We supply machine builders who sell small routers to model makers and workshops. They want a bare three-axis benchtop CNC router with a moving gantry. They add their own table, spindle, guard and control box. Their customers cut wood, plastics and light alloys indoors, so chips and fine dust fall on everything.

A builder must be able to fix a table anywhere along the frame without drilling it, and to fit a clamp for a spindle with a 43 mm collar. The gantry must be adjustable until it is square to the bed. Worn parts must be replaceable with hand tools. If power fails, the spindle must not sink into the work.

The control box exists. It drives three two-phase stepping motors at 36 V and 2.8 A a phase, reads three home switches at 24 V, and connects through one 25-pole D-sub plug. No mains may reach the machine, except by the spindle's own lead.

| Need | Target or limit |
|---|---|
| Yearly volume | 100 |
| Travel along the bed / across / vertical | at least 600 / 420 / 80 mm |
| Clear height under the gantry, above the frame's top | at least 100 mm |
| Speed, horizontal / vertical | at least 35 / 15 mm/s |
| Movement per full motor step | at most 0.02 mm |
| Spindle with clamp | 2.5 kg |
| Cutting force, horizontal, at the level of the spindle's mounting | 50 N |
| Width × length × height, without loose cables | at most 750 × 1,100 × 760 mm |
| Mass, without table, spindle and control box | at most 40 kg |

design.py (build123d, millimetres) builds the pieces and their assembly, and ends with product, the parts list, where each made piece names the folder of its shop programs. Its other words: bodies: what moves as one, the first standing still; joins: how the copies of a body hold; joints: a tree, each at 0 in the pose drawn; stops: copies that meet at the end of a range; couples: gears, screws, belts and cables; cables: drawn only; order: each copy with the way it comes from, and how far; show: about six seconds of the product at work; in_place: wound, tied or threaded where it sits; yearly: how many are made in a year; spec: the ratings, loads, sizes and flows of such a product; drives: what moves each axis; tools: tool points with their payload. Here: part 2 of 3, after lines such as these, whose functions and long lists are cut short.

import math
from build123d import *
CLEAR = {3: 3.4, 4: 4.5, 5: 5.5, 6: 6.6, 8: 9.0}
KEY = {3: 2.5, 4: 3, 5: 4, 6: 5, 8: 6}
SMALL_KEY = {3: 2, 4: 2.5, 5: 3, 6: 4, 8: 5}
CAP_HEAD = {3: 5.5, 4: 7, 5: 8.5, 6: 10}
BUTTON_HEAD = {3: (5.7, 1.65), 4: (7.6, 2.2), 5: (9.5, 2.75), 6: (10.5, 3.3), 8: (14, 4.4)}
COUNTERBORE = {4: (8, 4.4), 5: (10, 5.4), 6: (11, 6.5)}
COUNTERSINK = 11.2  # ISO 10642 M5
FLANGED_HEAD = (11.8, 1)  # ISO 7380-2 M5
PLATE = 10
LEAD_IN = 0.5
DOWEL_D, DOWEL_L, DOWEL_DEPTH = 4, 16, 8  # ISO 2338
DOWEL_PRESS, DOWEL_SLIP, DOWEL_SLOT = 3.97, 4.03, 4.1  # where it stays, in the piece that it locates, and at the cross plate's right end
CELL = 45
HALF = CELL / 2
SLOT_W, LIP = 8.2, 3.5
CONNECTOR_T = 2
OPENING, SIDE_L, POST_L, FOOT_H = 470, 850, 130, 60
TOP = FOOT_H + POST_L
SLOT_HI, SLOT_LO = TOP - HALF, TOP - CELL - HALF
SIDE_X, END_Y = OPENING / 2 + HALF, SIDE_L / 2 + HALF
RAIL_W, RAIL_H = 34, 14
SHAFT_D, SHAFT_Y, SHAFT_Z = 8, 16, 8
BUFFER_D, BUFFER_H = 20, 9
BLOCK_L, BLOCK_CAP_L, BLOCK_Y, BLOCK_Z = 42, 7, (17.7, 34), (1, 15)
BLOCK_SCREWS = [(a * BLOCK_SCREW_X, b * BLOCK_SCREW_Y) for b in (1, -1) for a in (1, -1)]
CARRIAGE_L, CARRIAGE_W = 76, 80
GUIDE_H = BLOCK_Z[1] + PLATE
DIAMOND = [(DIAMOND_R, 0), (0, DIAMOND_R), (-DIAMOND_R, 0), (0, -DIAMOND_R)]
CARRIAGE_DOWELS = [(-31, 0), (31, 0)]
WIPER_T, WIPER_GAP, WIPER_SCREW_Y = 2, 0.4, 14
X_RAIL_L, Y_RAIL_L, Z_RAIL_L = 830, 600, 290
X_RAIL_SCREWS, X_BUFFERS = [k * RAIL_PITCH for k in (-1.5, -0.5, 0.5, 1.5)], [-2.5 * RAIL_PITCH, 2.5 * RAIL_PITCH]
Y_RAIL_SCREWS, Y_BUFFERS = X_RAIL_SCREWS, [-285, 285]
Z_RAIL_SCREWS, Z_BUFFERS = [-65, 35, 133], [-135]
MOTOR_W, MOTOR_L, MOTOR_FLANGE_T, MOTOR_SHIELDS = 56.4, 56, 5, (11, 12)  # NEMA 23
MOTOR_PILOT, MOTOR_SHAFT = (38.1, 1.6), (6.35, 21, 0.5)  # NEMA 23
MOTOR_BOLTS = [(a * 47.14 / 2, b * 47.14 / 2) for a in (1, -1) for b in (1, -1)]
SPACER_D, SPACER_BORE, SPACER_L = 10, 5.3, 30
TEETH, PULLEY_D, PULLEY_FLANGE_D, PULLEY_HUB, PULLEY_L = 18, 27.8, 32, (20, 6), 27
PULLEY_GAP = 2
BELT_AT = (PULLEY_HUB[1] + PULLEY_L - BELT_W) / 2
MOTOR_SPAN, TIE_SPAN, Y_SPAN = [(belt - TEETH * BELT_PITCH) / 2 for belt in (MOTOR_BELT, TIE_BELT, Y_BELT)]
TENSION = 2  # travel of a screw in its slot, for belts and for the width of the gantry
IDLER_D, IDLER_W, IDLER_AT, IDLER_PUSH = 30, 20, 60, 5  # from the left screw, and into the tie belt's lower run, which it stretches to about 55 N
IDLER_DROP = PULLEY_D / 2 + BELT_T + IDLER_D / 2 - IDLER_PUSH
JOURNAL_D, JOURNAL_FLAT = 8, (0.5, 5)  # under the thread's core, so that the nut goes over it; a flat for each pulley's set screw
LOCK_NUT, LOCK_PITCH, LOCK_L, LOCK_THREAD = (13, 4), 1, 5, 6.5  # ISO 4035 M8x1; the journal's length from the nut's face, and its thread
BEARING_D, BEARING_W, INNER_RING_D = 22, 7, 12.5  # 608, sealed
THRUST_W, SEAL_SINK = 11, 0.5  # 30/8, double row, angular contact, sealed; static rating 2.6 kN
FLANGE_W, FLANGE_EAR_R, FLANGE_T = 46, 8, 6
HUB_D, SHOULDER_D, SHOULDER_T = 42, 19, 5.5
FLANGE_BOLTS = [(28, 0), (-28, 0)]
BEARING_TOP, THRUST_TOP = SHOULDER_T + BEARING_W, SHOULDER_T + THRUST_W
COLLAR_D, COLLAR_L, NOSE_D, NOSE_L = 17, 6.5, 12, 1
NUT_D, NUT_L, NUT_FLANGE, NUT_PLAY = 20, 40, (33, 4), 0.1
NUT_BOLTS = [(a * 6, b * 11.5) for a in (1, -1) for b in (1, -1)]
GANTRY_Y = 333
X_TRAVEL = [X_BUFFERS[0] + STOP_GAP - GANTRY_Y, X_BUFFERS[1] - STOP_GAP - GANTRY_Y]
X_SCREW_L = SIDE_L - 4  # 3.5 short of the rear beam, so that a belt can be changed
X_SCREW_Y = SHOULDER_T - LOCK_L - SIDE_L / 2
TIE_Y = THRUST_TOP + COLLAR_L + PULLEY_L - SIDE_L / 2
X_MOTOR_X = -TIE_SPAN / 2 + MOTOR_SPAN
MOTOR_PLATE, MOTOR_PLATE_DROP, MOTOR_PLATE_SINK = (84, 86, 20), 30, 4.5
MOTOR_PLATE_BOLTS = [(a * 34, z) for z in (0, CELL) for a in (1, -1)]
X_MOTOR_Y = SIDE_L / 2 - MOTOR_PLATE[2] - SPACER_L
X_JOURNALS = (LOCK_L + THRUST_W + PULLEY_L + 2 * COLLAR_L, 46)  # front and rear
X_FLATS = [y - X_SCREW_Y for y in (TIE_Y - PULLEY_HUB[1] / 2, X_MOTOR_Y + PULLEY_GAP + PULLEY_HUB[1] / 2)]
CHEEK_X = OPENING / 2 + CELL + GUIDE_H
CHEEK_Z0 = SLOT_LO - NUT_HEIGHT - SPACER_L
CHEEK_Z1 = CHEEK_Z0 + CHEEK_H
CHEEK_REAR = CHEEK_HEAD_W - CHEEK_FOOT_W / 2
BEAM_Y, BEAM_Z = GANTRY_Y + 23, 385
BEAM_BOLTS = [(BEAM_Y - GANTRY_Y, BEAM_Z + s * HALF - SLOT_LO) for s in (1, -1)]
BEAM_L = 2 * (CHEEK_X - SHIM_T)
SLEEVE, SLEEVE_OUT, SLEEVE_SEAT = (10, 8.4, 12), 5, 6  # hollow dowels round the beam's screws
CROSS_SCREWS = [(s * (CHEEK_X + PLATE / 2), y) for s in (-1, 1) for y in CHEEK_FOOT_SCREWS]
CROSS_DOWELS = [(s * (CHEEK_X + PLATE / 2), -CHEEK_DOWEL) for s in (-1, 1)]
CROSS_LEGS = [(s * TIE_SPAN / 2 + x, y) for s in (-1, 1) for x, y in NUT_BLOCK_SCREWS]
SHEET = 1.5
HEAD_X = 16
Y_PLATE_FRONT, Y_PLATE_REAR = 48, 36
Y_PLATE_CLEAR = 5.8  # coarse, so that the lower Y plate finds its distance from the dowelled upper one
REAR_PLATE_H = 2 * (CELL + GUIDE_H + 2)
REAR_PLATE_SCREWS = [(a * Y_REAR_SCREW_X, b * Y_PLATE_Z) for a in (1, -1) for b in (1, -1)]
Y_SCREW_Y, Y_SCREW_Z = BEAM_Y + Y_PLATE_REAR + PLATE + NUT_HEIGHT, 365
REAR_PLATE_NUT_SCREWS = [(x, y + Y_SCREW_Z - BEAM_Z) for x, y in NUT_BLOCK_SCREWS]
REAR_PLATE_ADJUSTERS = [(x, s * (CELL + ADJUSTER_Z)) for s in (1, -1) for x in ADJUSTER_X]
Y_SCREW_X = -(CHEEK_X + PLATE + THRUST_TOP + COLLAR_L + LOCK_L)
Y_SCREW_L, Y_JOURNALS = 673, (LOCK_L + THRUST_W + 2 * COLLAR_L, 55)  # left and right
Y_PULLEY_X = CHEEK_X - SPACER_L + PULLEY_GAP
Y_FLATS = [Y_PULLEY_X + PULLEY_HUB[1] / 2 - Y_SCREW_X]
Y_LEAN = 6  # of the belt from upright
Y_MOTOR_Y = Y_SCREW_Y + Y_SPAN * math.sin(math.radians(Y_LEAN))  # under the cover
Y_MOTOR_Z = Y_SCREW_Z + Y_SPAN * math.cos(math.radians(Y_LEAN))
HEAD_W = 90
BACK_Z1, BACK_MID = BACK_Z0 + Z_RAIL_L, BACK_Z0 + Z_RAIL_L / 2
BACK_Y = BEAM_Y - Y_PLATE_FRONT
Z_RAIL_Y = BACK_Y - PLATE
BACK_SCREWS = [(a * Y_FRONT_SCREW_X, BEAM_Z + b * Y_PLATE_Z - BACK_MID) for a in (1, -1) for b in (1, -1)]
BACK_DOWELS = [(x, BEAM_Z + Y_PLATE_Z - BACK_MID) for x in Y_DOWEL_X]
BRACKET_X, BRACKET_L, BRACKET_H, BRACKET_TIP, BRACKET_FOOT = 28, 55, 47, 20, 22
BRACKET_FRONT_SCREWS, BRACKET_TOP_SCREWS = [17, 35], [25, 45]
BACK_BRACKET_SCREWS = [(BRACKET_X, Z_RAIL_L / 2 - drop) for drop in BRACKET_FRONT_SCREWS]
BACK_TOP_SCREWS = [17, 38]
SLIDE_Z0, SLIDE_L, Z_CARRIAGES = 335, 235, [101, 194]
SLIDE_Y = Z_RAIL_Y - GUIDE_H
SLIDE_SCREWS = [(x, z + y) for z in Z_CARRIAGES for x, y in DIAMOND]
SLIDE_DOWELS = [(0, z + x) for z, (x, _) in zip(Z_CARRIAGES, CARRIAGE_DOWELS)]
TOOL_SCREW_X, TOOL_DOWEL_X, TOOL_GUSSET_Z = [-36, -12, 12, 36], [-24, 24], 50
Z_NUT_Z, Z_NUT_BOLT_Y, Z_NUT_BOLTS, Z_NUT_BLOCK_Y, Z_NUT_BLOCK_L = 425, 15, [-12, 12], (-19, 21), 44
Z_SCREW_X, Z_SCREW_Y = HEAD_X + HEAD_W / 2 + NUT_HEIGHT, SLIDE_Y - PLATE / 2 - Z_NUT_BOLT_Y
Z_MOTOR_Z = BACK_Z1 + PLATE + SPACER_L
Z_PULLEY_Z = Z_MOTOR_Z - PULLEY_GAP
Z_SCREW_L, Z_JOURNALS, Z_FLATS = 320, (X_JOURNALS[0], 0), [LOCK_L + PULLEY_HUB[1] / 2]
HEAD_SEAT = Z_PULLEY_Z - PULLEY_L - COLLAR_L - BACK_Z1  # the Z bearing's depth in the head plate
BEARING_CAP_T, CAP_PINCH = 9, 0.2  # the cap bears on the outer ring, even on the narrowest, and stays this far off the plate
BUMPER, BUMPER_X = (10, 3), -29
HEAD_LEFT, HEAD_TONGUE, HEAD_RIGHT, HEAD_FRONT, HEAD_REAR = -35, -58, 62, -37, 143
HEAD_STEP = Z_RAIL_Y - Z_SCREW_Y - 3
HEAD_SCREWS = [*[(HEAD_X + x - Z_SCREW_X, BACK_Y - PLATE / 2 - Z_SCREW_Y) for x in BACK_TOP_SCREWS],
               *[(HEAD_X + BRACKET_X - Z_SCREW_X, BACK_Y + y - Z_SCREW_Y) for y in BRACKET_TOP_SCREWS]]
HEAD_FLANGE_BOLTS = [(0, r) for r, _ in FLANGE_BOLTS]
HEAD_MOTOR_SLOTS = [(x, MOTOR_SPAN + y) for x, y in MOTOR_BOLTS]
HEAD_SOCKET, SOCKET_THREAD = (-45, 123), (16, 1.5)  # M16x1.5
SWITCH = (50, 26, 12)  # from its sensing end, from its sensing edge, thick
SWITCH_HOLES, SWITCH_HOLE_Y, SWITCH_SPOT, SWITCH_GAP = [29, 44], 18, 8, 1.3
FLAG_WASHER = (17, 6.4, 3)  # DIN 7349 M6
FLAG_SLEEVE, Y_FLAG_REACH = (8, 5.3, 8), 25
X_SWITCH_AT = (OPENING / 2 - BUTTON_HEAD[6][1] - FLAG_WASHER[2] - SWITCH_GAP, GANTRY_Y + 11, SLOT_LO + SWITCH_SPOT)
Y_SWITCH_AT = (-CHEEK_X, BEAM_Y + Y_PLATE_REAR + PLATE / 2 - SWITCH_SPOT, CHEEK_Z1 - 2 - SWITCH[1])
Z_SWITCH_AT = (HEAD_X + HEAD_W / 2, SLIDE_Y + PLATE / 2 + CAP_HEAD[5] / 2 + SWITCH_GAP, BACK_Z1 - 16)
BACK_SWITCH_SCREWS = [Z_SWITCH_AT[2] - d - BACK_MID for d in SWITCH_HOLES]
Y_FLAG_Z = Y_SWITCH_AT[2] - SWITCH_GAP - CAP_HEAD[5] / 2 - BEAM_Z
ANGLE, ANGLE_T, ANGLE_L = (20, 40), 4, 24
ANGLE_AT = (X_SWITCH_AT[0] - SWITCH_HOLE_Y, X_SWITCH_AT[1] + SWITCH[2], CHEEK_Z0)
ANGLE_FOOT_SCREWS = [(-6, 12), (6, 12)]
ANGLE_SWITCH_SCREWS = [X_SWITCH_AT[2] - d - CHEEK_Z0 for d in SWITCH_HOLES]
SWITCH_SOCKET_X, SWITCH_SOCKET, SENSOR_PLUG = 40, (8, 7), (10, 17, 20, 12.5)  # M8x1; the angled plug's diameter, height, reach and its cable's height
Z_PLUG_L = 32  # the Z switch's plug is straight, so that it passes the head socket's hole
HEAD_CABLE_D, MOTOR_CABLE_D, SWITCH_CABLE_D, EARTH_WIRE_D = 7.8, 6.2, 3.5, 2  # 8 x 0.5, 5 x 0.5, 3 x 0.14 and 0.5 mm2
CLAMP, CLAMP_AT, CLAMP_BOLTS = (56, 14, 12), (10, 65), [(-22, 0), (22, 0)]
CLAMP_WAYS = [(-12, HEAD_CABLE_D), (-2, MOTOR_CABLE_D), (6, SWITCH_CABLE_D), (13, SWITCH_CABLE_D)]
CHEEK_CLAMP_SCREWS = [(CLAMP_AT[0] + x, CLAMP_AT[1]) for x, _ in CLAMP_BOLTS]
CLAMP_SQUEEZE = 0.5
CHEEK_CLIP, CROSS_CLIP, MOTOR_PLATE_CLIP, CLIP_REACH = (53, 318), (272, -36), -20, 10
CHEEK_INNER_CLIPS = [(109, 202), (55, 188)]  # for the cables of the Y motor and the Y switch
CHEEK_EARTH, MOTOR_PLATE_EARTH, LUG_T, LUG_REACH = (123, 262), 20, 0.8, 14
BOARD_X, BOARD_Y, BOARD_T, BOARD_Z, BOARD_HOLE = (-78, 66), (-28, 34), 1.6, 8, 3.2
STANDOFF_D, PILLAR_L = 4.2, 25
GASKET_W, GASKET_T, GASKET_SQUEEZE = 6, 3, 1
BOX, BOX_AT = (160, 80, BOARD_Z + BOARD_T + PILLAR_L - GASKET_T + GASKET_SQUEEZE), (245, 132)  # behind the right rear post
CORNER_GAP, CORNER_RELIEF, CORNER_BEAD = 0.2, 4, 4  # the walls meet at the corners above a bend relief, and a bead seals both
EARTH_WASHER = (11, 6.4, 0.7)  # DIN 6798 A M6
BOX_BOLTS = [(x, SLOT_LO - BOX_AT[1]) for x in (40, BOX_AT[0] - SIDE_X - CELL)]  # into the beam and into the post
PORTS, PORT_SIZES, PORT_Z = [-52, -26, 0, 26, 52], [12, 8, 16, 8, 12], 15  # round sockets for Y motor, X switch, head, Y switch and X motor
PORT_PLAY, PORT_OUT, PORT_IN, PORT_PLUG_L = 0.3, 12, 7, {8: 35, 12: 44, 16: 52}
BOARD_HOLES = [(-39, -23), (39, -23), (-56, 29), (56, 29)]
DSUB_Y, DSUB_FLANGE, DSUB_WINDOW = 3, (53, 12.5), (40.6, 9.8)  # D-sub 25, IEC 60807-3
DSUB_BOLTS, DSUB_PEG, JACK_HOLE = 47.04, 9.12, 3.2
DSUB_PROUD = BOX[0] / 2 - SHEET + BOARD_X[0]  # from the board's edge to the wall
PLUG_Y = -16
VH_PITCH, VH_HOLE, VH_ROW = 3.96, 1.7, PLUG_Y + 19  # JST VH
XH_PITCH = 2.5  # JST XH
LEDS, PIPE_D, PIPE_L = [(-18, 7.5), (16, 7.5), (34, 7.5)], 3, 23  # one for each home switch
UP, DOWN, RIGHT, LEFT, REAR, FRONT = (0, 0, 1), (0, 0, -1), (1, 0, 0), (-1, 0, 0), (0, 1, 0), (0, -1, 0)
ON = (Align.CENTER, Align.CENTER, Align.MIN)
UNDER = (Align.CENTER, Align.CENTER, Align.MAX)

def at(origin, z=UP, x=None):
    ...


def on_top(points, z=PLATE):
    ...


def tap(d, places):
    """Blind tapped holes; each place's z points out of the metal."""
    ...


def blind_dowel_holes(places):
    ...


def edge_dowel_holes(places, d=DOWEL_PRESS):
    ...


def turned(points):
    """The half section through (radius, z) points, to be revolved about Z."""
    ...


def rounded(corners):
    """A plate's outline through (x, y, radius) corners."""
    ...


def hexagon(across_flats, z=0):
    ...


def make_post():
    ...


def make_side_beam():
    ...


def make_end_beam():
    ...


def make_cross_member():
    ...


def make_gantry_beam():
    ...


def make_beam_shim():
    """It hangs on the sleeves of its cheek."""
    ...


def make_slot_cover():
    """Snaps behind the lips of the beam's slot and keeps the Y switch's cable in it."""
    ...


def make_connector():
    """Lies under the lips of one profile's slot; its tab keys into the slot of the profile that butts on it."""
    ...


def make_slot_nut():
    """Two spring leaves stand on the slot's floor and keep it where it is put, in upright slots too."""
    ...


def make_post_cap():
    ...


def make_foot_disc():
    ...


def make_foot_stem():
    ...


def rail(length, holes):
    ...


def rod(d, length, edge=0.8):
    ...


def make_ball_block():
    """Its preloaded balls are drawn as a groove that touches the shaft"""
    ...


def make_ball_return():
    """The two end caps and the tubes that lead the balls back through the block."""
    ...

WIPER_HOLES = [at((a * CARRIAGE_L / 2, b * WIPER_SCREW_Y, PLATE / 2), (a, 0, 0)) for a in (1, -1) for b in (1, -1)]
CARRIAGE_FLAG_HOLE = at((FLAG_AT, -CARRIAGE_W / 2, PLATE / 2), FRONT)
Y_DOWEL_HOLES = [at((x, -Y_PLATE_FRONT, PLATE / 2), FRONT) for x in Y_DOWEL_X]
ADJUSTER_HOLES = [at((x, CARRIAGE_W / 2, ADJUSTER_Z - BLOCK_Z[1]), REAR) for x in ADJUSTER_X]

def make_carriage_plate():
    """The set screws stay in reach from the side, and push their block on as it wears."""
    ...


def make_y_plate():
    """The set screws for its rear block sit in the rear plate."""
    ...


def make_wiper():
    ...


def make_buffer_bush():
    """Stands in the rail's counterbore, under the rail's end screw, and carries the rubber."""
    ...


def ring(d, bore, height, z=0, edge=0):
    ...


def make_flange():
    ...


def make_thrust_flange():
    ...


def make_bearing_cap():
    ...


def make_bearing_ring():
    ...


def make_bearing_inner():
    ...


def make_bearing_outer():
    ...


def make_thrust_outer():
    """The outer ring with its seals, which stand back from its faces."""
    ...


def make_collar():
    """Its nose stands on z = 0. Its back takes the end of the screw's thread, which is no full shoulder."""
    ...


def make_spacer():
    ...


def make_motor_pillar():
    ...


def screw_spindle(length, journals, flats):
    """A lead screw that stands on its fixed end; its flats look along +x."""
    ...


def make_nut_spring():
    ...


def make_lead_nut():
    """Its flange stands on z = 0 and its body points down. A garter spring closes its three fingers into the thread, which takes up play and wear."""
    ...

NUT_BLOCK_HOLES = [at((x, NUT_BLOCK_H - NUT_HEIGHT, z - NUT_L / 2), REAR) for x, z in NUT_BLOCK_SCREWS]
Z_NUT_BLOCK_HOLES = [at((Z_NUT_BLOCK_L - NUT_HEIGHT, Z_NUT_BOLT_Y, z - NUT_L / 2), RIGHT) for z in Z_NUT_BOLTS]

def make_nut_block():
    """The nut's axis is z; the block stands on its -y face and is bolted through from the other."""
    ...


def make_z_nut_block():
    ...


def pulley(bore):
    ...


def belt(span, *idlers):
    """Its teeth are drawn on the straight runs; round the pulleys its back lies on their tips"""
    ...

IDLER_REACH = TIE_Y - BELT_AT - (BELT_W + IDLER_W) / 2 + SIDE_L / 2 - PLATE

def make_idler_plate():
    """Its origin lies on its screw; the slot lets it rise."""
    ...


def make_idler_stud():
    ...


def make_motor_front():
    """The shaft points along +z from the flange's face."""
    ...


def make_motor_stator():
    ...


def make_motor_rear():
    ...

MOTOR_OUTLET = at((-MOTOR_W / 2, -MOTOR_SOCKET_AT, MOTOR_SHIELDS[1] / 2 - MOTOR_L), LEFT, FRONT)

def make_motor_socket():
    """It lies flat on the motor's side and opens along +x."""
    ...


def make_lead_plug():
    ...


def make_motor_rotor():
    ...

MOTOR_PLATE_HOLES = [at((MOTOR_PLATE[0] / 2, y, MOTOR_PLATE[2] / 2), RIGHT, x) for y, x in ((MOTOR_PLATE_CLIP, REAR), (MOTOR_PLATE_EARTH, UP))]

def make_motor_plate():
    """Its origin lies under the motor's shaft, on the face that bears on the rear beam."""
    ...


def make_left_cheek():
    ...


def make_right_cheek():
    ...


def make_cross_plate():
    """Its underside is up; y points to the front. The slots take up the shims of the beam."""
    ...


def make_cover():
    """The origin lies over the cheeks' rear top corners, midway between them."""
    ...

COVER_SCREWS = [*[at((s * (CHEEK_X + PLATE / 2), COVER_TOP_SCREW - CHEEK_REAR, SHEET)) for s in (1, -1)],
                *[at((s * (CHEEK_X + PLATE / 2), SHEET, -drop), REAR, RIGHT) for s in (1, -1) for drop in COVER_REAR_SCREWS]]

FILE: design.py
# ================================================================ carriage and head
REAR_PLATE_FLAG_HOLE = at((CARRIAGE_L / 2, Y_FLAG_Z, PLATE / 2), RIGHT)
BACK_TOP_HOLES = [at((x, Z_RAIL_L / 2, PLATE / 2), REAR) for x in BACK_TOP_SCREWS]
BACK_SWITCH_HOLES = [at((HEAD_W / 2, y, BACK_Y - Z_SWITCH_AT[1] - SWITCH_HOLE_Y), RIGHT) for y in BACK_SWITCH_SCREWS]
BACK_RAIL_SCREWS = [(0, y) for y in Z_BUFFERS + Z_RAIL_SCREWS]
BRACKET_HOLES = [*[at((0, -drop, PLATE / 2), LEFT) for drop in BRACKET_FRONT_SCREWS], *[at((x, 0, PLATE / 2), REAR) for x in BRACKET_TOP_SCREWS]]
SLIDE_NUT_HOLES = [at((HEAD_W / 2, Z_NUT_Z - SLIDE_Z0 + z, PLATE / 2), RIGHT) for z in Z_NUT_BOLTS]
TOOL_HOLES = [*[at((x, 0, PLATE / 2), FRONT) for x in TOOL_SCREW_X], *[at((s * HEAD_W / 2, TOOL_GUSSET_Z, PLATE / 2), (s, 0, 0)) for s in (1, -1)]]
TOOL_DOWEL_HOLES = [at((x, 0, PLATE / 2), FRONT) for x in TOOL_DOWEL_X]


def make_rear_plate():
    with BuildPart() as plate:
        with BuildSketch():
            RectangleRounded(CARRIAGE_L, REAR_PLATE_H, 2)
        extrude(amount=PLATE)
        with on_top(REAR_PLATE_SCREWS):
            CounterBoreHole(Y_PLATE_CLEAR / 2, COUNTERBORE[5][0] / 2, COUNTERBORE[5][1])
        with on_top(REAR_PLATE_NUT_SCREWS):
            Hole(2.5)
        with on_top(REAR_PLATE_ADJUSTERS):
            Hole(2)
        tap(5, [REAR_PLATE_FLAG_HOLE])
    return plate.part


def make_back_plate():
    with BuildPart() as plate:
        Box(HEAD_W, Z_RAIL_L, PLATE, align=ON)
        with on_top(BACK_SCREWS):
            CounterBoreHole(Y_PLATE_CLEAR / 2, COUNTERBORE[5][0] / 2, COUNTERBORE[5][1])
        with on_top(BACK_BRACKET_SCREWS):
            CounterSinkHole(CLEAR[5] / 2, COUNTERSINK / 2, counter_sink_angle=90)
        with on_top(BACK_DOWELS):
            Hole(DOWEL_SLIP / 2)
        with on_top(BACK_RAIL_SCREWS):
            Hole(3)
        tap(5, BACK_TOP_HOLES)
        tap(3, BACK_SWITCH_HOLES)
    return plate.part


def make_head_bracket():
    with BuildPart() as bracket:
        extrude(rounded([(0, 0, 0), (0, -BRACKET_H, 0), (BRACKET_FOOT, -BRACKET_H, 4), (BRACKET_L, -BRACKET_TIP, 4), (BRACKET_L, 0, 0)]), PLATE)
        tap(5, BRACKET_HOLES)
    return bracket.part


def make_head_plate():
    with BuildPart() as plate:
        extrude(rounded([(HEAD_LEFT, HEAD_FRONT, 2), (HEAD_RIGHT, HEAD_FRONT, 2), (HEAD_RIGHT, HEAD_REAR, 2), (HEAD_TONGUE, HEAD_REAR, 2),
                         (HEAD_TONGUE, HEAD_STEP, 2), (HEAD_LEFT, HEAD_STEP, 8)]), PLATE)
        Hole(SHOULDER_D / 2)
        Cylinder(BEARING_D / 2, HEAD_SEAT, align=ON, mode=Mode.SUBTRACT)
        with on_top(HEAD_FLANGE_BOLTS):
            Hole(3)
        with on_top(HEAD_SCREWS):
            CounterSinkHole(CLEAR[5] / 2, COUNTERSINK / 2, counter_sink_angle=90)
        with on_top([HEAD_SOCKET]):
            Hole(SOCKET_THREAD[0] / 2)
        with BuildSketch(), Locations(*HEAD_MOTOR_SLOTS):
            SlotCenterToCenter(TENSION, CLEAR[5], rotation=90)
        extrude(amount=PLATE, mode=Mode.SUBTRACT)
    return plate.part


def make_bumper():
    d, height = BUMPER
    with BuildPart() as bumper:
        Cone(0.42 * d, d / 2, height, align=UNDER)
    return bumper.part


def make_slide():
    with BuildPart() as plate:
        Box(HEAD_W, SLIDE_L, PLATE, align=(Align.CENTER, Align.MIN, Align.MIN))
        with on_top(SLIDE_SCREWS):
            Hole(CLEAR[6] / 2)
        blind_dowel_holes([at(p, DOWN) for p in SLIDE_DOWELS])
        tap(5, SLIDE_NUT_HOLES + TOOL_HOLES)
        edge_dowel_holes(TOOL_DOWEL_HOLES, DOWEL_SLIP)
    return plate.part


# ================================================================ electrics
HOME_OUTLET, Z_SWITCH_OUTLET = [at((SWITCH_SOCKET_X, y, SWITCH[2] / 2), way, LEFT) for y, way in ((0, FRONT), (SWITCH[1], REAR))]


def proximity_switch(outlet):
    """It senses through the face y = 0, near the end x = 0."""
    with BuildPart() as switch:
        Box(*SWITCH, align=Align.MIN)
        fillet(switch.edges().filter_by(Axis.Z), 2)
        with on_top([(x, SWITCH_HOLE_Y) for x in SWITCH_HOLES], SWITCH[2]):
            Hole(1.6)
        with Locations(outlet):
            Cylinder(SWITCH_SOCKET[0] / 2, SWITCH_SOCKET[1], align=ON)
    return switch.part


def make_sensor_plug():
    """Angled; its cable leaves along +x."""
    d, height, reach, level = SENSOR_PLUG
    with BuildPart() as plug:
        with Locations((0, 0, 1)):
            Cylinder(d / 2, height - 1, align=ON)
        chamfer(plug.edges().group_by(Axis.Z)[-1], 0.8)
        with Locations(at((0, 0, level), RIGHT)):
            Cylinder(SWITCH_CABLE_D, reach, align=ON)
        Cylinder(SWITCH_SOCKET[0] / 2, SWITCH_SOCKET[1], align=ON, mode=Mode.SUBTRACT)
    return plug.part


def make_z_sensor_plug():
    """Straight; its cable leaves along +z."""
    (d, height, *_), (thread_d, thread_l) = SENSOR_PLUG, SWITCH_SOCKET
    with BuildPart() as plug:
        revolve(turned([(thread_d / 2, 1), (d / 2, 1), (d / 2, height), (SWITCH_CABLE_D, Z_PLUG_L), (0, Z_PLUG_L), (0, thread_l), (thread_d / 2, thread_l)]), Axis.Z)
    return plug.part


ANGLE_HOLES = [at((0, ANGLE_T, z), REAR) for z in ANGLE_SWITCH_SCREWS]


def make_switch_angle():
    with BuildPart() as angle:
        with BuildSketch(Plane.YZ):
            Rectangle(ANGLE[0], ANGLE_T, align=Align.MIN)
            Rectangle(ANGLE_T, ANGLE[1], align=Align.MIN)
        extrude(amount=ANGLE_L / 2, both=True)
        with on_top(ANGLE_FOOT_SCREWS, ANGLE_T):
            Hole(CLEAR[4] / 2)
        with Locations(*ANGLE_HOLES):
            Hole(1.5)
    return angle.part


BACKSHELL = (14, 8)


def make_head_socket():
    """The leads to motor and switch are potted into its backshell, and pass with their plugs through its hole."""
    with BuildPart() as socket:
        extrude(hexagon(18), -3)
        Cylinder(SOCKET_THREAD[0] / 2, PLATE, align=ON)
        Cylinder(BACKSHELL[0] / 2, PLATE + BACKSHELL[1], align=ON)
        chamfer(socket.edges().group_by(Axis.Z)[-1], 1.5)
        Cylinder(6, 13, align=UNDER)
    return socket.part


def make_head_plug():
    with BuildPart() as plug:
        revolve(turned([(6, -4), (9, -4), (10, -6), (10, -18), (9, -20), (9, -36), (6.5, -48), (5, -58), (0, -58), (0, -13), (6, -13)]), Axis.Z)
    return plug.part


def make_cable_clamp():
    with BuildPart() as clamp:
        with BuildSketch(Plane.XZ):
            Rectangle(CLAMP[0], CLAMP[2], align=(Align.CENTER, Align.MIN))
            for x, d in CLAMP_WAYS:
                with Locations((x, -CLAMP_SQUEEZE)):
                    SlotOverall(2 * d, d, rotation=90, mode=Mode.SUBTRACT)
        extrude(amount=CLAMP[1] / 2, both=True)
        with on_top(CLAMP_BOLTS, CLAMP[2]):
            Hole(CLEAR[4] / 2)
    return clamp.part


def cable_clip(d):
    r = d / 2
    with BuildPart() as clip:
        with BuildSketch(Plane.XZ):
            with Locations((-CLIP_REACH, r + 1)):
                Circle(r + 1)
            with Locations((-CLIP_REACH, 0)):
                Rectangle(CLIP_REACH + 5, 2, align=Align.MIN)
            with Locations((-CLIP_REACH, r + 1)):
                Circle(r, mode=Mode.SUBTRACT)
        extrude(amount=5, both=True)
        Hole(CLEAR[4] / 2)
    return clip.part


def make_earth_lug():
    """Its wire leaves along +x."""
    with BuildPart() as lug:
        Cylinder(4, LUG_T, align=ON)
        Box(LUG_REACH - 2, 3, LUG_T, align=(Align.MIN, Align.CENTER, Align.MIN))
        with Locations(at((LUG_REACH, 0, EARTH_WIRE_D), LEFT)):
            Cylinder(EARTH_WIRE_D - 0.1, 8, align=ON)
        Hole(2.15)
    return lug.part


DSUB_Z = BOARD_Z + BOARD_T + DSUB_FLANGE[1] / 2
JACKS = [(DSUB_Y + s * DSUB_BOLTS / 2, DSUB_Z) for s in (1, -1)]
WALL_ENDS = (BOX[0] / 2, BOX[1] / 2 - SHEET - CORNER_GAP)  # the long walls cover the edges of the short ones


def make_junction_box():
    length, width, height = BOX
    with BuildPart() as tray:
        for plane, span, run, end in ((Plane.XZ, length, width, WALL_ENDS[1]), (Plane.YZ, width, length, WALL_ENDS[0])):
            outer, inner = span / 2, span / 2 - SHEET
            with BuildSketch(plane):
                add(rounded([(-outer, height, 0), (-outer, 0, 2 * SHEET), (outer, 0, 2 * SHEET), (outer, height, 0),
                             (inner, height, 0), (inner, SHEET, SHEET), (-inner, SHEET, SHEET), (-inner, height, 0)]))
            extrude(amount=run / 2 - 2 * SHEET, both=True)
            with BuildSketch(plane), Locations(*[(s * (outer - SHEET / 2), CORNER_RELIEF) for s in (1, -1)]):
                Rectangle(SHEET, height - CORNER_RELIEF, align=(Align.CENTER, Align.MIN))
            extrude(amount=end, both=True)
        with on_top(BOX_BOLTS, SHEET):
            Hole(CLEAR[6] / 2)
        with on_top(BOARD_HOLES, SHEET):
            Hole(STANDOFF_D / 2)
        for x, d in zip(PORTS, PORT_SIZES):
            with Locations(at((x, -width / 2, PORT_Z), FRONT)):
                Hole((d + PORT_PLAY) / 2, SHEET)
        with BuildSketch(Plane.YZ.offset(-length / 2)):
            with Locations((DSUB_Y, DSUB_Z)):
                RectangleRounded(*DSUB_WINDOW, 2)
            with Locations(*JACKS):
                Circle(JACK_HOLE / 2)
        extrude(amount=SHEET, mode=Mode.SUBTRACT)
    return tray.part


def make_corner_seal():
    """A bead in the inner corner of the box, which lies at the origin."""
    with BuildPart() as bead:
        with BuildSketch():
            Polygon((0, 0), (CORNER_BEAD, 0), (0, CORNER_BEAD), align=None)
        extrude(amount=BOX[2] - SHEET - GASKET_SQUEEZE)
    return bead.part


def make_box_lid():
    with BuildPart() as lid:
        with BuildSketch():
            RectangleRounded(BOX[0] + SHEET, BOX[1] + SHEET, SHEET)
            with Locations(*BOARD_HOLES):
                Circle(CLEAR[3] / 2, mode=Mode.SUBTRACT)
            with Locations(*LEDS):
                Circle(PIPE_D / 2, mode=Mode.SUBTRACT)
        extrude(amount=SHEET)
    return lid.part


def make_lid_gasket():
    with BuildPart() as gasket:
        with BuildSketch():
            RectangleRounded(BOX[0] + SHEET, BOX[1] + SHEET, SHEET)
            RectangleRounded(BOX[0] + SHEET - 2 * GASKET_W, BOX[1] + SHEET - 2 * GASKET_W, SHEET, mode=Mode.SUBTRACT)
        extrude(amount=GASKET_T)
    return gasket.part


def make_light_pipe():
    with BuildPart() as pipe:
        Cylinder(PIPE_D / 2 + 0.5, 1, align=ON)
        fillet(pipe.edges().group_by(Axis.Z)[-1], 0.7)
        Cylinder(PIPE_D / 2 + 0.02, PIPE_L, align=UNDER)
    return pipe.part


def make_board():
    with BuildPart() as board:
        with BuildSketch():
            with Locations((sum(BOARD_X) / 2, sum(BOARD_Y) / 2)):
                Rectangle(BOARD_X[1] - BOARD_X[0], BOARD_Y[1] - BOARD_Y[0])
            with Locations(*BOARD_HOLES, *[(BOARD_X[0] + DSUB_PEG, DSUB_Y + s * DSUB_BOLTS / 2) for s in (1, -1)]):
                Circle(BOARD_HOLE / 2, mode=Mode.SUBTRACT)
            for x, poles in zip(PORTS[::2], (4, 7, 4)):
                with Locations((x, VH_ROW)), GridLocations(VH_PITCH, 0, poles, 1):
                    Circle(VH_HOLE / 2, mode=Mode.SUBTRACT)
        extrude(amount=BOARD_T)
    return board.part


def make_dsub():
    """Stands on z = 0 and faces -x from its flange at x = 0. Its two board locks are soldered in."""
    w, h = DSUB_FLANGE
    with BuildPart() as socket:
        Box(12 + DSUB_PROUD, w, h, align=(Align.MIN, Align.CENTER, Align.MIN))
        with BuildSketch(Plane.YZ), Locations((0, h / 2)):
            shell = Trapezoid(39.5, 8.6, 80, rotation=180)
            fillet(shell.vertices(), 2)
            RectangleRounded(35.5, 6.6, 1.5, mode=Mode.SUBTRACT)
        extrude(amount=-6)
        with Locations(*[at((0, s * DSUB_BOLTS / 2, h / 2), LEFT) for s in (1, -1)]):
            Hole(1.5, 6)
        with Locations((DSUB_PROUD + DSUB_PEG, 0)), GridLocations(0, DSUB_BOLTS, 1, 2):
            Cylinder(BOARD_HOLE / 2 - 0.1, 2 * BOARD_T, align=UNDER)
    return socket.part


def make_jack_screw():
    with BuildPart() as screw:
        extrude(hexagon(5), 4.5)
        add(shank(3, 6))
        with Locations((0, 0, 4.5)):
            Hole(1.5, 3.5)
    return screw.part


def wire_plug(poles, pitch, length, height):
    """A keyed crimp housing in its side-entry header; the wires come in at y = 0."""
    with BuildPart() as plug:
        Box(poles * pitch + 1, length, height, align=(Align.CENTER, Align.MIN, Align.MIN))
        with Locations((0, 4, height)):
            Box(4, length - 6, 1.5, align=(Align.CENTER, Align.MIN, Align.MIN))
    return plug.part


def make_pillar():
    with BuildPart() as pillar:
        extrude(hexagon(5.5), PILLAR_L)
        Cylinder(1.5, 6, align=UNDER)
        with Locations((0, 0, PILLAR_L)):
            Hole(1.5, 8)
    return pillar.part


def port_socket(d):
    """It goes in from the inside with its ready-made tail; z = 0 is the wall's outer face."""
    with BuildPart() as socket:
        extrude(hexagon(d + 3, -SHEET), -2.5)
        with Locations((0, 0, -SHEET)):
            Cylinder(d / 2, SHEET + PORT_OUT, align=ON)
            Cylinder(d / 2 - 1, PORT_IN, align=UNDER)
    return socket.part


def port_plug(d):
    r, end = d / 2, PORT_PLUG_L[d]
    with BuildPart() as plug:
        revolve(turned([(r, 5), (r + 2, 5), (r + 2, 17), (r + 1, 18), (r + 1, end - 10), (r / 2 + 1.5, end), (0, end), (0, PORT_OUT), (r, PORT_OUT)]), Axis.Z)
    return plug.part


# ================================================================ standard fasteners
def shank(d, length):
    with BuildPart() as part:
        Cylinder(d / 2, length, align=UNDER)
        chamfer(part.edges().group_by(Axis.Z)[0], min(0.12 * d, 0.6))
    return part.part


def cap_screw(d, length):
    with BuildPart() as screw:
        Cylinder(CAP_HEAD[d] / 2, d, align=ON)
        chamfer(screw.edges().group_by(Axis.Z)[-1], 0.08 * d)
        extrude(hexagon(KEY[d], d), -0.55 * d, mode=Mode.SUBTRACT)
        add(shank(d, length))
    return screw.part


def button_screw(d, length):
    head, height = BUTTON_HEAD[d]
    with BuildPart() as screw:
        with BuildSketch(Plane.XZ):
            with BuildLine():
                Polyline((0.2 * head, height), (0, height), (0, 0), (head / 2, 0), (head / 2, 0.15 * height))
                RadiusArc((head / 2, 0.15 * height), (0.2 * head, height), -0.6 * head)
            make_face()
        revolve(axis=Axis.Z)
        extrude(hexagon(SMALL_KEY[d], height), -0.6 * height, mode=Mode.SUBTRACT)
        add(shank(d, length))
    return screw.part


def flanged_screw(length):
    d, height = FLANGED_HEAD
    with BuildPart() as screw:
        add(button_screw(5, length))
        Cylinder(d / 2, height, align=ON)
    return screw.part


def sunk_screw(length):
    with BuildPart() as screw:
        add(shank(5, length))
        Cone(2.5, COUNTERSINK / 2, COUNTERSINK / 2 - 2.5, align=UNDER)
        extrude(hexagon(SMALL_KEY[5]), -2.2, mode=Mode.SUBTRACT)
    return screw.part


def set_screw(d, length):
    with BuildPart() as screw:
        add(shank(d, length))
        extrude(hexagon(d / 2), -0.39 * length, mode=Mode.SUBTRACT)
    return screw.part


def make_dowel():
    with BuildPart() as pin:
        Cylinder(DOWEL_D / 2, DOWEL_L, align=ON)
        chamfer(pin.edges().filter_by(GeomType.CIRCLE), 0.4)
    return pin.part


def hex_nut(d, across_flats, height, edge=0):
    with BuildPart() as nut:
        extrude(hexagon(across_flats), height)
        if edge:
            r = across_flats / 2
            revolve(turned([(0, 0), (r, 0), (1.16 * r, edge), (1.16 * r, height - edge), (r, height), (0, height)]), Axis.Z, mode=Mode.INTERSECT)
        Hole(d / 2)
    return nut.part


# ================================================================ places
SIDES = (-1, 1)
CORNERS = [(a, b) for b in SIDES for a in SIDES]
POSTS = [at((a * (OPENING / 2 + CELL), b * END_Y, FOOT_H + POST_L / 2), UP, (a, 0, 0)) for a, b in CORNERS]
FEET = [Pos(a * SIDE_X, b * END_Y) for a, b in CORNERS]
CORE_LEVELS = ((SLOT_LO, DOWN), (SLOT_HI, UP))
BUTTS = [*[at((a * SIDE_X, b * SIDE_L / 2, z), (0, b, 0), out) for a in SIDES for b in SIDES for z, out in CORE_LEVELS],
         *[at((a * OPENING / 2, b * END_Y, z), (a, 0, 0), out) for b in SIDES for a in SIDES for z, out in CORE_LEVELS],
         *[at((a * OPENING / 2, 0, SLOT_HI), (a, 0, 0), FRONT) for a in SIDES]]

X_RAILS = [at((s * (OPENING / 2 + CELL), 0, SLOT_LO), (s, 0, 0), REAR) for s in SIDES]
Y_RAILS = [at((0, BEAM_Y, BEAM_Z + s * CELL), (0, 0, s), (s, 0, 0)) for s in (1, -1)]
Z_RAIL = at((HEAD_X, Z_RAIL_Y, BACK_MID), FRONT, UP)
SHAFTS = [at((0, s * SHAFT_Y, SHAFT_Z), RIGHT) for s in SIDES]
RAIL_SCREWS = [r * Pos(x, 0) for rails, holes in ((X_RAILS, X_RAIL_SCREWS), (Y_RAILS, Y_RAIL_SCREWS), ([Z_RAIL], Z_RAIL_SCREWS)) for r in rails for x in holes]
BUFFERS = [r * Pos(x, 0) for rails, holes in ((X_RAILS, X_BUFFERS), (Y_RAILS, Y_BUFFERS), ([Z_RAIL], Z_BUFFERS)) for r in rails for x in holes]
X_CARS = [r * Location((GANTRY_Y, 0), turn) for r, turn in zip(X_RAILS, (180, 0))]  # both with their set screws on top
Y_CARS = [r * Pos(s * HEAD_X, 0) for r, s in zip(Y_RAILS, (1, -1))]
Z_CARS = [Z_RAIL * Pos(SLIDE_Z0 + z - BACK_MID, 0) for z in Z_CARRIAGES]
CARS = X_CARS + Y_CARS + Z_CARS
BOTH_WAYS, FLIP = (Rot(0, 0, 0), Rot(0, 0, 180)), Rot(180, 0, 0)

# Bearing stations: rear left, rear right, front left, front right, left cheek, right cheek, head.
STATIONS = [*[at((a * TIE_SPAN / 2, b * SIDE_L / 2, SLOT_LO), (0, -b, 0), (-b, 0, 0)) for b in (1, -1) for a in SIDES],
            *[at((s * (CHEEK_X + PLATE), Y_SCREW_Y, Y_SCREW_Z), (s, 0, 0), (0, 0, s)) for s in SIDES],
            at((Z_SCREW_X, Z_SCREW_Y, BACK_Z1), DOWN, REAR)]
FLOATING, FIXED = [*STATIONS[:2], STATIONS[5]], STATIONS[2:5]
THRUST_BEARINGS = [*[s * Pos(0, 0, SHOULDER_T) for s in FIXED], STATIONS[6] * Pos(0, 0, -HEAD_SEAT)]
SCREWS = [*[at((s * TIE_SPAN / 2, X_SCREW_Y, SLOT_LO), REAR, UP) for s in SIDES], at((Y_SCREW_X, Y_SCREW_Y, Y_SCREW_Z), RIGHT, REAR),
          at((Z_SCREW_X, Z_SCREW_Y, Z_PULLEY_Z + LOCK_L), DOWN, RIGHT)]
COLLARS = [*[s * Pos(0, 0, fixed - COLLAR_L) for s, (fixed, _) in zip(SCREWS, (X_JOURNALS, X_JOURNALS, Y_JOURNALS, Z_JOURNALS))],
           *[s * Pos(0, 0, THRUST_TOP) for s in FIXED], THRUST_BEARINGS[3] * FLIP]
IDLER_PLATE_AT = at((IDLER_AT - TIE_SPAN / 2, -SIDE_L / 2, SLOT_LO), REAR, LEFT)
IDLER = IDLER_PLATE_AT * Pos(0, -IDLER_DROP, PLATE)
MOTORS = [at((X_MOTOR_X, X_MOTOR_Y, SLOT_LO), REAR, LEFT),
          at((CHEEK_X - SPACER_L, Y_MOTOR_Y, Y_MOTOR_Z), RIGHT, UP),
          at((Z_SCREW_X, Z_SCREW_Y + MOTOR_SPAN, Z_MOTOR_Z), DOWN, RIGHT)]
MOTOR_PULLEYS = [m * Pos(0, 0, PULLEY_GAP) for m in MOTORS]
SCREW_PULLEYS = [at((-TIE_SPAN / 2, X_MOTOR_Y + PULLEY_GAP, SLOT_LO), REAR, UP),
                 *[at((s * TIE_SPAN / 2, TIE_Y, SLOT_LO), FRONT, UP) for s in SIDES],
                 at((Y_PULLEY_X, Y_SCREW_Y, Y_SCREW_Z), RIGHT, REAR),
                 at((Z_SCREW_X, Z_SCREW_Y, Z_PULLEY_Z), DOWN, RIGHT)]
NUTS = [*[at((s * TIE_SPAN / 2, GANTRY_Y - NUT_L / 2, SLOT_LO), FRONT, RIGHT) for s in SIDES],
        at((HEAD_X - NUT_L / 2, Y_SCREW_Y, Y_SCREW_Z), LEFT, UP),
        at((Z_SCREW_X, Z_SCREW_Y, Z_NUT_Z + NUT_L / 2), UP, RIGHT)]
LEAD_NUTS = [*NUTS[:3], NUTS[3] * Rot(0, 0, 90)]

MOTOR_PLATE_AT = at((X_MOTOR_X, SIDE_L / 2, SLOT_LO), FRONT, RIGHT)
CHEEKS = [at((x, GANTRY_Y, SLOT_LO), RIGHT, REAR) for x in (-CHEEK_X - PLATE, CHEEK_X)]
CROSS_AT = at((0, GANTRY_Y, CHEEK_Z0), DOWN, RIGHT)
COVER_AT = Pos(0, GANTRY_Y + CHEEK_REAR, CHEEK_Z1)
REAR_PLATE_AT = at((HEAD_X, BEAM_Y + Y_PLATE_REAR, BEAM_Z), REAR, LEFT)
BACK_AT = at((HEAD_X, BACK_Y, BACK_MID), FRONT, RIGHT)
HEAD_AT = Pos(Z_SCREW_X, Z_SCREW_Y, BACK_Z1)
SLIDE_AT = at((HEAD_X, SLIDE_Y, SLIDE_Z0), FRONT, RIGHT)
SWITCHES = [at(X_SWITCH_AT, REAR, DOWN), at(Y_SWITCH_AT, RIGHT, REAR), at(Z_SWITCH_AT, RIGHT, DOWN)]

X_FLAG = at((OPENING / 2, X_SWITCH_AT[1] + SWITCH[2] / 2 + X_TRAVEL[1], SLOT_LO), LEFT, REAR)
FLAGS = [REAR_PLATE_AT * REAR_PLATE_FLAG_HOLE, Z_CARS[1] * Pos(0, 0, BLOCK_Z[1]) * CARRIAGE_FLAG_HOLE]
SENSOR_PLUGS = [s * outlet * Rot(0, 0, turn) for s, outlet, turn in zip(SWITCHES, (HOME_OUTLET, HOME_OUTLET, Z_SWITCH_OUTLET), (-90, 0, 0))]
MOTOR_SOCKETS = [m * MOTOR_OUTLET for m in MOTORS]
INNER_CLIPS = [CHEEKS[1] * at(p, DOWN, LEFT) for p in CHEEK_INNER_CLIPS]
CLIPS = [CHEEKS[1] * Pos(*CHEEK_CLIP, PLATE), MOTOR_PLATE_AT * MOTOR_PLATE_HOLES[0], INNER_CLIPS[0], CROSS_AT * at((*CROSS_CLIP, 0), DOWN, REAR), INNER_CLIPS[1]]
LUGS = [MOTOR_PLATE_AT * MOTOR_PLATE_HOLES[1], CHEEKS[1] * at(CHEEK_EARTH, DOWN, FRONT)]
DOWELS = [*[CROSS_AT * Pos(x, y, -DOWEL_DEPTH) for x, y in CROSS_DOWELS], *[c * Pos(x, y, BLOCK_Z[1]) for c in X_CARS for x, y in CARRIAGE_DOWELS],
          *[Y_CARS[0] * Pos(0, 0, BLOCK_Z[1]) * h * Pos(0, 0, -DOWEL_DEPTH) for h in Y_DOWEL_HOLES], *[c * Pos(x, y, BLOCK_Z[1]) for c, (x, y) in zip(Z_CARS, CARRIAGE_DOWELS)]]
BEAM_ENDS = [at((s * CHEEK_X, GANTRY_Y + y, SLOT_LO + z), (s, 0, 0)) for s in SIDES for y, z in BEAM_BOLTS]
BOX_PLACE = at((BOX_AT[0], SIDE_L / 2 + CELL, BOX_AT[1]), REAR, LEFT)
BOARD_TOP = BOX_PLACE * Pos(0, 0, BOARD_Z + BOARD_T)
PORT_PLACES = [BOX_PLACE * at((x, -BOX[1] / 2, PORT_Z), FRONT, UP) for x in PORTS]
BOX_CORNERS = [BOX_PLACE * Location((a * (BOX[0] / 2 - SHEET), b * (BOX[1] / 2 - SHEET), SHEET), turn) for (a, b), turn in zip(CORNERS, (0, 90, 270, 180))]
SLOT_NUTS = [*RAIL_SCREWS[:16], *BUFFERS[:8], *[s * Pos(*p) for s in STATIONS[:4] for p in FLANGE_BOLTS],
             *[MOTOR_PLATE_AT * Pos(*p) for p in MOTOR_PLATE_BOLTS], *[BOX_PLACE * Location(p, turn) for p, turn in zip(BOX_BOLTS, (0, 90))], X_FLAG, IDLER_PLATE_AT]


def copies(piece, places):
    return [place * piece for place in places]


def pattern(places, points, z):
    return [place * Pos(x, y, z) for place in places for x, y in points]


def lifted(places, z):
    return [place * Pos(0, 0, z) for place in places]


def grub_places(pulleys, reaches):
    return [p * at((x * r, y * r, PULLEY_HUB[1] / 2), (x, y, 0)) for p in pulleys for (x, y), r in zip(((1, 0), (0, 1)), reaches)]


GRUBS = [*grub_places(MOTOR_PULLEYS, (MOTOR_SHAFT[0] / 2 - MOTOR_SHAFT[2] + 6, MOTOR_SHAFT[0] / 2 + 6)),
         *grub_places(SCREW_PULLEYS, (JOURNAL_D / 2 - JOURNAL_FLAT[0] + 6, JOURNAL_D / 2 + 6))]


if __name__ == "__main__":
    RAIL_SEAT = RAIL_H - COUNTERBORE[6][1]
    assembly = Compound(children=[
        # frame
        *copies(make_post(), POSTS),  # Post
        *copies(make_side_beam(), [at((s * SIDE_X, 0, TOP - CELL), REAR, UP) for s in SIDES]),  # Side beam
        *copies(make_end_beam(), [at((0, s * END_Y, TOP - CELL), RIGHT, UP) for s in SIDES]),  # End beam
        at((0, 0, SLOT_HI), RIGHT, UP) * make_cross_member(),  # Cross member-1
        *copies(make_connector(), BUTTS),  # Connector
        *copies(button_screw(8, 25), lifted(BUTTS, LIP + CONNECTOR_T)),  # Connector screw
        *copies(make_post_cap(), lifted(POSTS, POST_L / 2)),  # Post cap
        *copies(make_foot_disc(), FEET),  # Foot disc
        *copies(make_foot_stem(), FEET),  # Foot stem
        *copies(hex_nut(8, 13, 6.8), lifted(FEET, FOOT_H - 6.8)),  # Foot nut
        *copies(make_slot_nut(), SLOT_NUTS),  # Slot nut
        # guides
        *copies(rail(X_RAIL_L, X_RAIL_SCREWS + X_BUFFERS), X_RAILS),  # X rail
        *copies(rod(SHAFT_D, X_RAIL_L), [r * s for r in X_RAILS for s in SHAFTS]),  # X rail shaft
        *copies(rail(Y_RAIL_L, Y_RAIL_SCREWS + Y_BUFFERS), Y_RAILS),  # Y rail
        *copies(rod(SHAFT_D, Y_RAIL_L), [r * s for r in Y_RAILS for s in SHAFTS]),  # Y rail shaft
        Z_RAIL * rail(Z_RAIL_L, Z_RAIL_SCREWS + Z_BUFFERS),  # Z rail-1
        *copies(rod(SHAFT_D, Z_RAIL_L), [Z_RAIL * s for s in SHAFTS]),  # Z rail shaft
        *copies(cap_screw(6, 16), lifted(RAIL_SCREWS, RAIL_SEAT)),  # Rail screw
        *copies(make_buffer_bush(), lifted(BUFFERS, RAIL_H)),  # Buffer bush
        *copies(ring(BUFFER_D, 14, BUFFER_H - 0.5, 0.5, 0.8), lifted(BUFFERS, RAIL_H)),  # Buffer
        *copies(cap_screw(6, 25), lifted(BUFFERS, RAIL_SEAT + BUFFER_H)),  # Buffer screw
        *copies(make_ball_block(), [c * way for c in CARS for way in BOTH_WAYS]),  # Ball block
        *copies(make_ball_return(), [c * way for c in CARS for way in BOTH_WAYS]),  # Ball return
        *copies(make_carriage_plate(), lifted(X_CARS + Z_CARS, BLOCK_Z[1])),  # Carriage plate
        *copies(make_y_plate(), lifted(Y_CARS, BLOCK_Z[1])),  # Y plate
        *copies(cap_screw(4, 12), pattern(CARS, BLOCK_SCREWS, GUIDE_H - COUNTERBORE[4][1])),  # Block screw
        *copies(set_screw(4, 6), [c * h for c in lifted(X_CARS + Z_CARS, BLOCK_Z[1]) for h in ADJUSTER_HOLES]),  # Adjuster
        *copies(set_screw(4, 12), pattern([REAR_PLATE_AT], REAR_PLATE_ADJUSTERS, PLATE)),  # Y adjuster
        *copies(make_wiper(), [c * way * at((CARRIAGE_L / 2, 0, 0), RIGHT, REAR) for c in CARS for way in BOTH_WAYS]),  # Wiper
        *copies(button_screw(3, 8), [c * Pos(0, 0, BLOCK_Z[1]) * h * Pos(0, 0, WIPER_T) for c in CARS for h in WIPER_HOLES]),  # Wiper screw
        *copies(button_screw(6, 18), pattern(X_CARS + Z_CARS, DIAMOND, GUIDE_H + PLATE)),  # Carriage screw
        # lead screws and their bearings
        *copies(screw_spindle(X_SCREW_L, X_JOURNALS, X_FLATS), SCREWS[:2]),  # X screw
        SCREWS[2] * screw_spindle(Y_SCREW_L, Y_JOURNALS, Y_FLATS),  # Y screw-1
        SCREWS[3] * screw_spindle(Z_SCREW_L, Z_JOURNALS, Z_FLATS),  # Z screw-1
        *copies(make_flange(), FLOATING),  # Flange
        *copies(make_bearing_outer(), lifted(FLOATING, SHOULDER_T)),  # Bearing outer
        *copies(make_bearing_inner(), lifted(FLOATING, SHOULDER_T)),  # Bearing inner
        *copies(make_thrust_flange(), FIXED),  # Thrust flange
        *copies(make_thrust_outer(), THRUST_BEARINGS),  # Thrust bearing outer
        *copies(ring(INNER_RING_D, JOURNAL_D, THRUST_W), THRUST_BEARINGS),  # Thrust bearing inner
        *copies(make_bearing_ring(), lifted(FLOATING, BEARING_TOP) + lifted(FIXED, THRUST_TOP)),  # Bearing ring
        *copies(button_screw(6, 16), pattern(STATIONS[:6], FLANGE_BOLTS, FLANGE_T)),  # Flange screw
        STATIONS[6] * Pos(0, 0, CAP_PINCH) * make_bearing_cap(),  # Bearing cap-1
        *copies(button_screw(6, 18), pattern(STATIONS[6:], FLANGE_BOLTS, CAP_PINCH + BEARING_CAP_T)),  # Bearing cap screw
        *copies(make_collar(), COLLARS),  # Collar
        *copies(hex_nut(JOURNAL_D, *LOCK_NUT, 0.8), lifted(SCREWS, LOCK_L - LOCK_NUT[1])),  # Lock nut
        *copies(make_lead_nut(), LEAD_NUTS),  # Lead nut
        *copies(make_nut_spring(), LEAD_NUTS),  # Nut spring
        *copies(cap_screw(3, 10), pattern(LEAD_NUTS, NUT_BOLTS, NUT_FLANGE[1])),  # Nut flange screw
        *copies(make_nut_block(), NUTS[:3]),  # Nut block
        NUTS[3] * make_z_nut_block(),  # Z nut block-1
        *copies(button_screw(5, 50), [n * h for n in NUTS[:2] for h in NUT_BLOCK_HOLES]),  # X nut screw
        *copies(button_screw(5, 50), [NUTS[2] * h for h in NUT_BLOCK_HOLES]),  # Y nut screw
        *copies(cap_screw(5, 55), [NUTS[3] * h for h in Z_NUT_BLOCK_HOLES]),  # Z nut screw
        # motors and belts
        *copies(make_motor_front(), MOTORS),  # Motor front
        *copies(make_motor_stator(), MOTORS),  # Motor stator
        *copies(make_motor_rear(), MOTORS),  # Motor rear
        *copies(make_motor_rotor(), MOTORS),  # Motor rotor
        *copies(make_motor_socket(), MOTOR_SOCKETS),  # Motor socket
        *copies(make_spacer(), pattern(MOTORS[:1], MOTOR_BOLTS, 0)),  # Spacer
        *copies(cap_screw(5, 45), [p * FLIP for p in pattern(MOTORS[:1], MOTOR_BOLTS, -MOTOR_FLANGE_T)]),  # X motor screw
        *copies(make_motor_pillar(), [*pattern(MOTORS[1:], MOTOR_BOLTS, 0), *pattern([CROSS_AT], CROSS_LEGS, -SPACER_L)]),  # Motor pillar
        *copies(cap_screw(5, 16), [p * FLIP for p in pattern(MOTORS[1:], MOTOR_BOLTS, -MOTOR_FLANGE_T)]),  # Motor screw
        *copies(flanged_screw(20), pattern(MOTORS[1:], MOTOR_BOLTS, SPACER_L + PLATE)),  # Tension screw
        MOTOR_PLATE_AT * make_motor_plate(),  # Motor plate-1
        *copies(cap_screw(6, 25), pattern([MOTOR_PLATE_AT], MOTOR_PLATE_BOLTS, MOTOR_PLATE[2] - MOTOR_PLATE_SINK)),  # Motor plate screw
        *copies(pulley(MOTOR_SHAFT[0]), MOTOR_PULLEYS),  # Motor pulley
        *copies(pulley(JOURNAL_D), SCREW_PULLEYS),  # Screw pulley
        *copies(set_screw(4, 6), GRUBS),  # Pulley screw
        *copies(belt(MOTOR_SPAN), [SCREW_PULLEYS[0] * Pos(0, 0, BELT_AT) * Rot(0, 0, 90), SCREW_PULLEYS[4] * Pos(0, 0, BELT_AT) * Rot(0, 0, -90)]),  # Motor belt
        SCREW_PULLEYS[1] * Pos(0, 0, BELT_AT) * Rot(0, 0, -90) * belt(TIE_SPAN, (IDLER_AT, -IDLER_DROP)),  # Tie belt-1
        IDLER_PLATE_AT * make_idler_plate(),  # Idler plate-1
        IDLER_PLATE_AT * Pos(0, 0, PLATE) * button_screw(6, 20),  # Idler screw-1
        IDLER * make_idler_stud(),  # Idler stud-1
        IDLER * ring(IDLER_D, 8.05, IDLER_W, IDLER_REACH, LEAD_IN),  # Idler roller-1
        SCREW_PULLEYS[3] * Pos(0, 0, BELT_AT) * Rot(0, 0, 90 - Y_LEAN) * belt(Y_SPAN),  # Y belt-1
        # gantry
        CHEEKS[0] * make_left_cheek(),  # Left cheek-1
        CHEEKS[1] * make_right_cheek(),  # Right cheek-1
        at((0, BEAM_Y, BEAM_Z), RIGHT, UP) * make_gantry_beam(),  # Gantry beam-1
        *copies(make_beam_shim(), [at((x, BEAM_Y, BEAM_Z), RIGHT, REAR) for x in (-CHEEK_X, BEAM_L / 2)]),  # Beam shim
        *copies(ring(*SLEEVE, -SLEEVE_OUT, 0.3), BEAM_ENDS),  # Beam sleeve
        at((0, BEAM_Y + HALF, BEAM_Z - HALF), REAR, RIGHT) * make_slot_cover(),  # Slot cover-1
        *copies(button_screw(8, 30), lifted(BEAM_ENDS, PLATE)),  # Beam screw
        CROSS_AT * make_cross_plate(),  # Cross plate-1
        *copies(flanged_screw(20), pattern([CROSS_AT], CROSS_SCREWS + CROSS_LEGS, PLATE)),  # Cross plate screw
        *copies(make_dowel(), DOWELS),  # Dowel
        COVER_AT * make_cover(),  # Cover-1
        *copies(button_screw(3, 8), [COVER_AT * p for p in COVER_SCREWS]),  # Cover screw
        # carriage and head
        REAR_PLATE_AT * make_rear_plate(),  # Rear plate-1
        BACK_AT * make_back_plate(),  # Back plate-1
        *copies(cap_screw(5, 16), [*pattern([BACK_AT], BACK_SCREWS, PLATE - COUNTERBORE[5][1]), *pattern([REAR_PLATE_AT], REAR_PLATE_SCREWS, PLATE - COUNTERBORE[5][1])]),  # Y plate screw
        *copies(sunk_screw(20), [*pattern([BACK_AT], BACK_BRACKET_SCREWS, PLATE), *pattern([HEAD_AT], HEAD_SCREWS, PLATE)]),  # Head screw
        at((HEAD_X + BRACKET_X - PLATE / 2, BACK_Y, BACK_Z1), RIGHT, REAR) * make_head_bracket(),  # Head bracket-1
        HEAD_AT * make_head_plate(),  # Head plate-1
        HEAD_AT * Pos(BUMPER_X, Z_NUT_BOLT_Y) * make_bumper(),  # Bumper-1
        SLIDE_AT * make_slide(),  # Slide-1
        # electrics
        *copies(proximity_switch(HOME_OUTLET), SWITCHES[:2]),  # Home switch
        SWITCHES[2] * proximity_switch(Z_SWITCH_OUTLET),  # Z switch-1
        *copies(make_sensor_plug(), SENSOR_PLUGS[:2]),  # Sensor plug
        SENSOR_PLUGS[2] * make_z_sensor_plug(),  # Z sensor plug-1
        *copies(make_lead_plug(), MOTOR_SOCKETS),  # Lead plug
        *copies(cap_screw(3, 16), [*[s * Pos(x, SWITCH_HOLE_Y) * FLIP for s in SWITCHES[:1] for x in SWITCH_HOLES], *pattern(SWITCHES[1:], [(x, SWITCH_HOLE_Y) for x in SWITCH_HOLES], SWITCH[2])]),  # Switch screw
        Pos(*ANGLE_AT) * make_switch_angle(),  # Switch angle-1
        *copies(button_screw(4, 12), pattern([Pos(*ANGLE_AT)], ANGLE_FOOT_SCREWS, ANGLE_T)),  # Angle screw
        X_FLAG * ring(*FLAG_WASHER),  # X flag washer-1
        X_FLAG * Pos(0, 0, FLAG_WASHER[2]) * button_screw(6, 12),  # X flag-1
        FLAGS[0] * Pos(0, 0, Y_FLAG_REACH) * cap_screw(5, 35),  # Y flag-1
        FLAGS[1] * Pos(0, 0, FLAG_SLEEVE[2]) * cap_screw(5, 16),  # Z flag-1
        FLAGS[0] * hex_nut(5, 8, 4.7),  # Flag nut-1
        FLAGS[1] * ring(*FLAG_SLEEVE),  # Flag sleeve-1
        HEAD_AT * Pos(*HEAD_SOCKET) * make_head_socket(),  # Head socket-1
        HEAD_AT * Pos(*HEAD_SOCKET) * make_head_plug(),  # Head plug-1
        CHEEKS[1] * Pos(*CLAMP_AT, PLATE) * make_cable_clamp(),  # Cable clamp-1
        *copies(button_screw(4, 20), pattern(CHEEKS[1:], CHEEK_CLAMP_SCREWS, PLATE + CLAMP[2])),  # Clamp screw
        CLIPS[0] * cable_clip(HEAD_CABLE_D),  # Head cable clip-1
        *copies(cable_clip(MOTOR_CABLE_D), CLIPS[1:3]),  # Motor cable clip
        *copies(cable_clip(SWITCH_CABLE_D), CLIPS[3:]),  # Switch cable clip
        *copies(button_screw(4, 10), lifted(CLIPS, 2)),  # Clip screw
        *copies(make_earth_lug(), LUGS),  # Earth lug
        *copies(button_screw(4, 8), lifted(LUGS, LUG_T)),  # Earth screw
        BOX_PLACE * make_junction_box(),  # Junction box-1
        *copies(make_corner_seal(), BOX_CORNERS),  # Corner seal
        *copies(ring(*EARTH_WASHER), pattern([BOX_PLACE], BOX_BOLTS, SHEET)),  # Earth washer
        *copies(button_screw(6, 12), pattern([BOX_PLACE], BOX_BOLTS, SHEET + EARTH_WASHER[2])),  # Box screw
        *copies(ring(STANDOFF_D, 3, BOARD_Z), pattern([BOX_PLACE], BOARD_HOLES, 0)),  # Standoff
        BOX_PLACE * Pos(0, 0, BOARD_Z) * make_board(),  # Junction board-1
        BOARD_TOP * Pos(BOARD_X[0] - DSUB_PROUD, DSUB_Y) * make_dsub(),  # Base socket-1
        *copies(make_jack_screw(), [BOX_PLACE * at((-BOX[0] / 2, y, z), LEFT) for y, z in JACKS]),  # Jack screw
        *copies(wire_plug(4, VH_PITCH, 21, 9), [BOARD_TOP * Pos(x, PLUG_Y) for x in PORTS[::4]]),  # Motor plug
        BOARD_TOP * Pos(PORTS[2], PLUG_Y) * wire_plug(7, VH_PITCH, 21, 9),  # Head cable plug-1
        *copies(wire_plug(3, XH_PITCH, 13, 6), [BOARD_TOP * Pos(x, PLUG_Y) for x in PORTS[1::2]]),  # Switch plug
        *copies(make_pillar(), pattern([BOARD_TOP], BOARD_HOLES, 0)),  # Pillar
        BOARD_TOP * Pos(0, 0, PILLAR_L) * make_box_lid(),  # Box lid-1
        BOARD_TOP * Pos(0, 0, PILLAR_L - GASKET_T) * make_lid_gasket(),  # Lid gasket-1
        *copies(make_light_pipe(), pattern([BOARD_TOP], LEDS, PILLAR_L + SHEET)),  # Light pipe
        *copies(button_screw(3, 6), pattern([BOARD_TOP], BOARD_HOLES, PILLAR_L + SHEET)),  # Lid screw
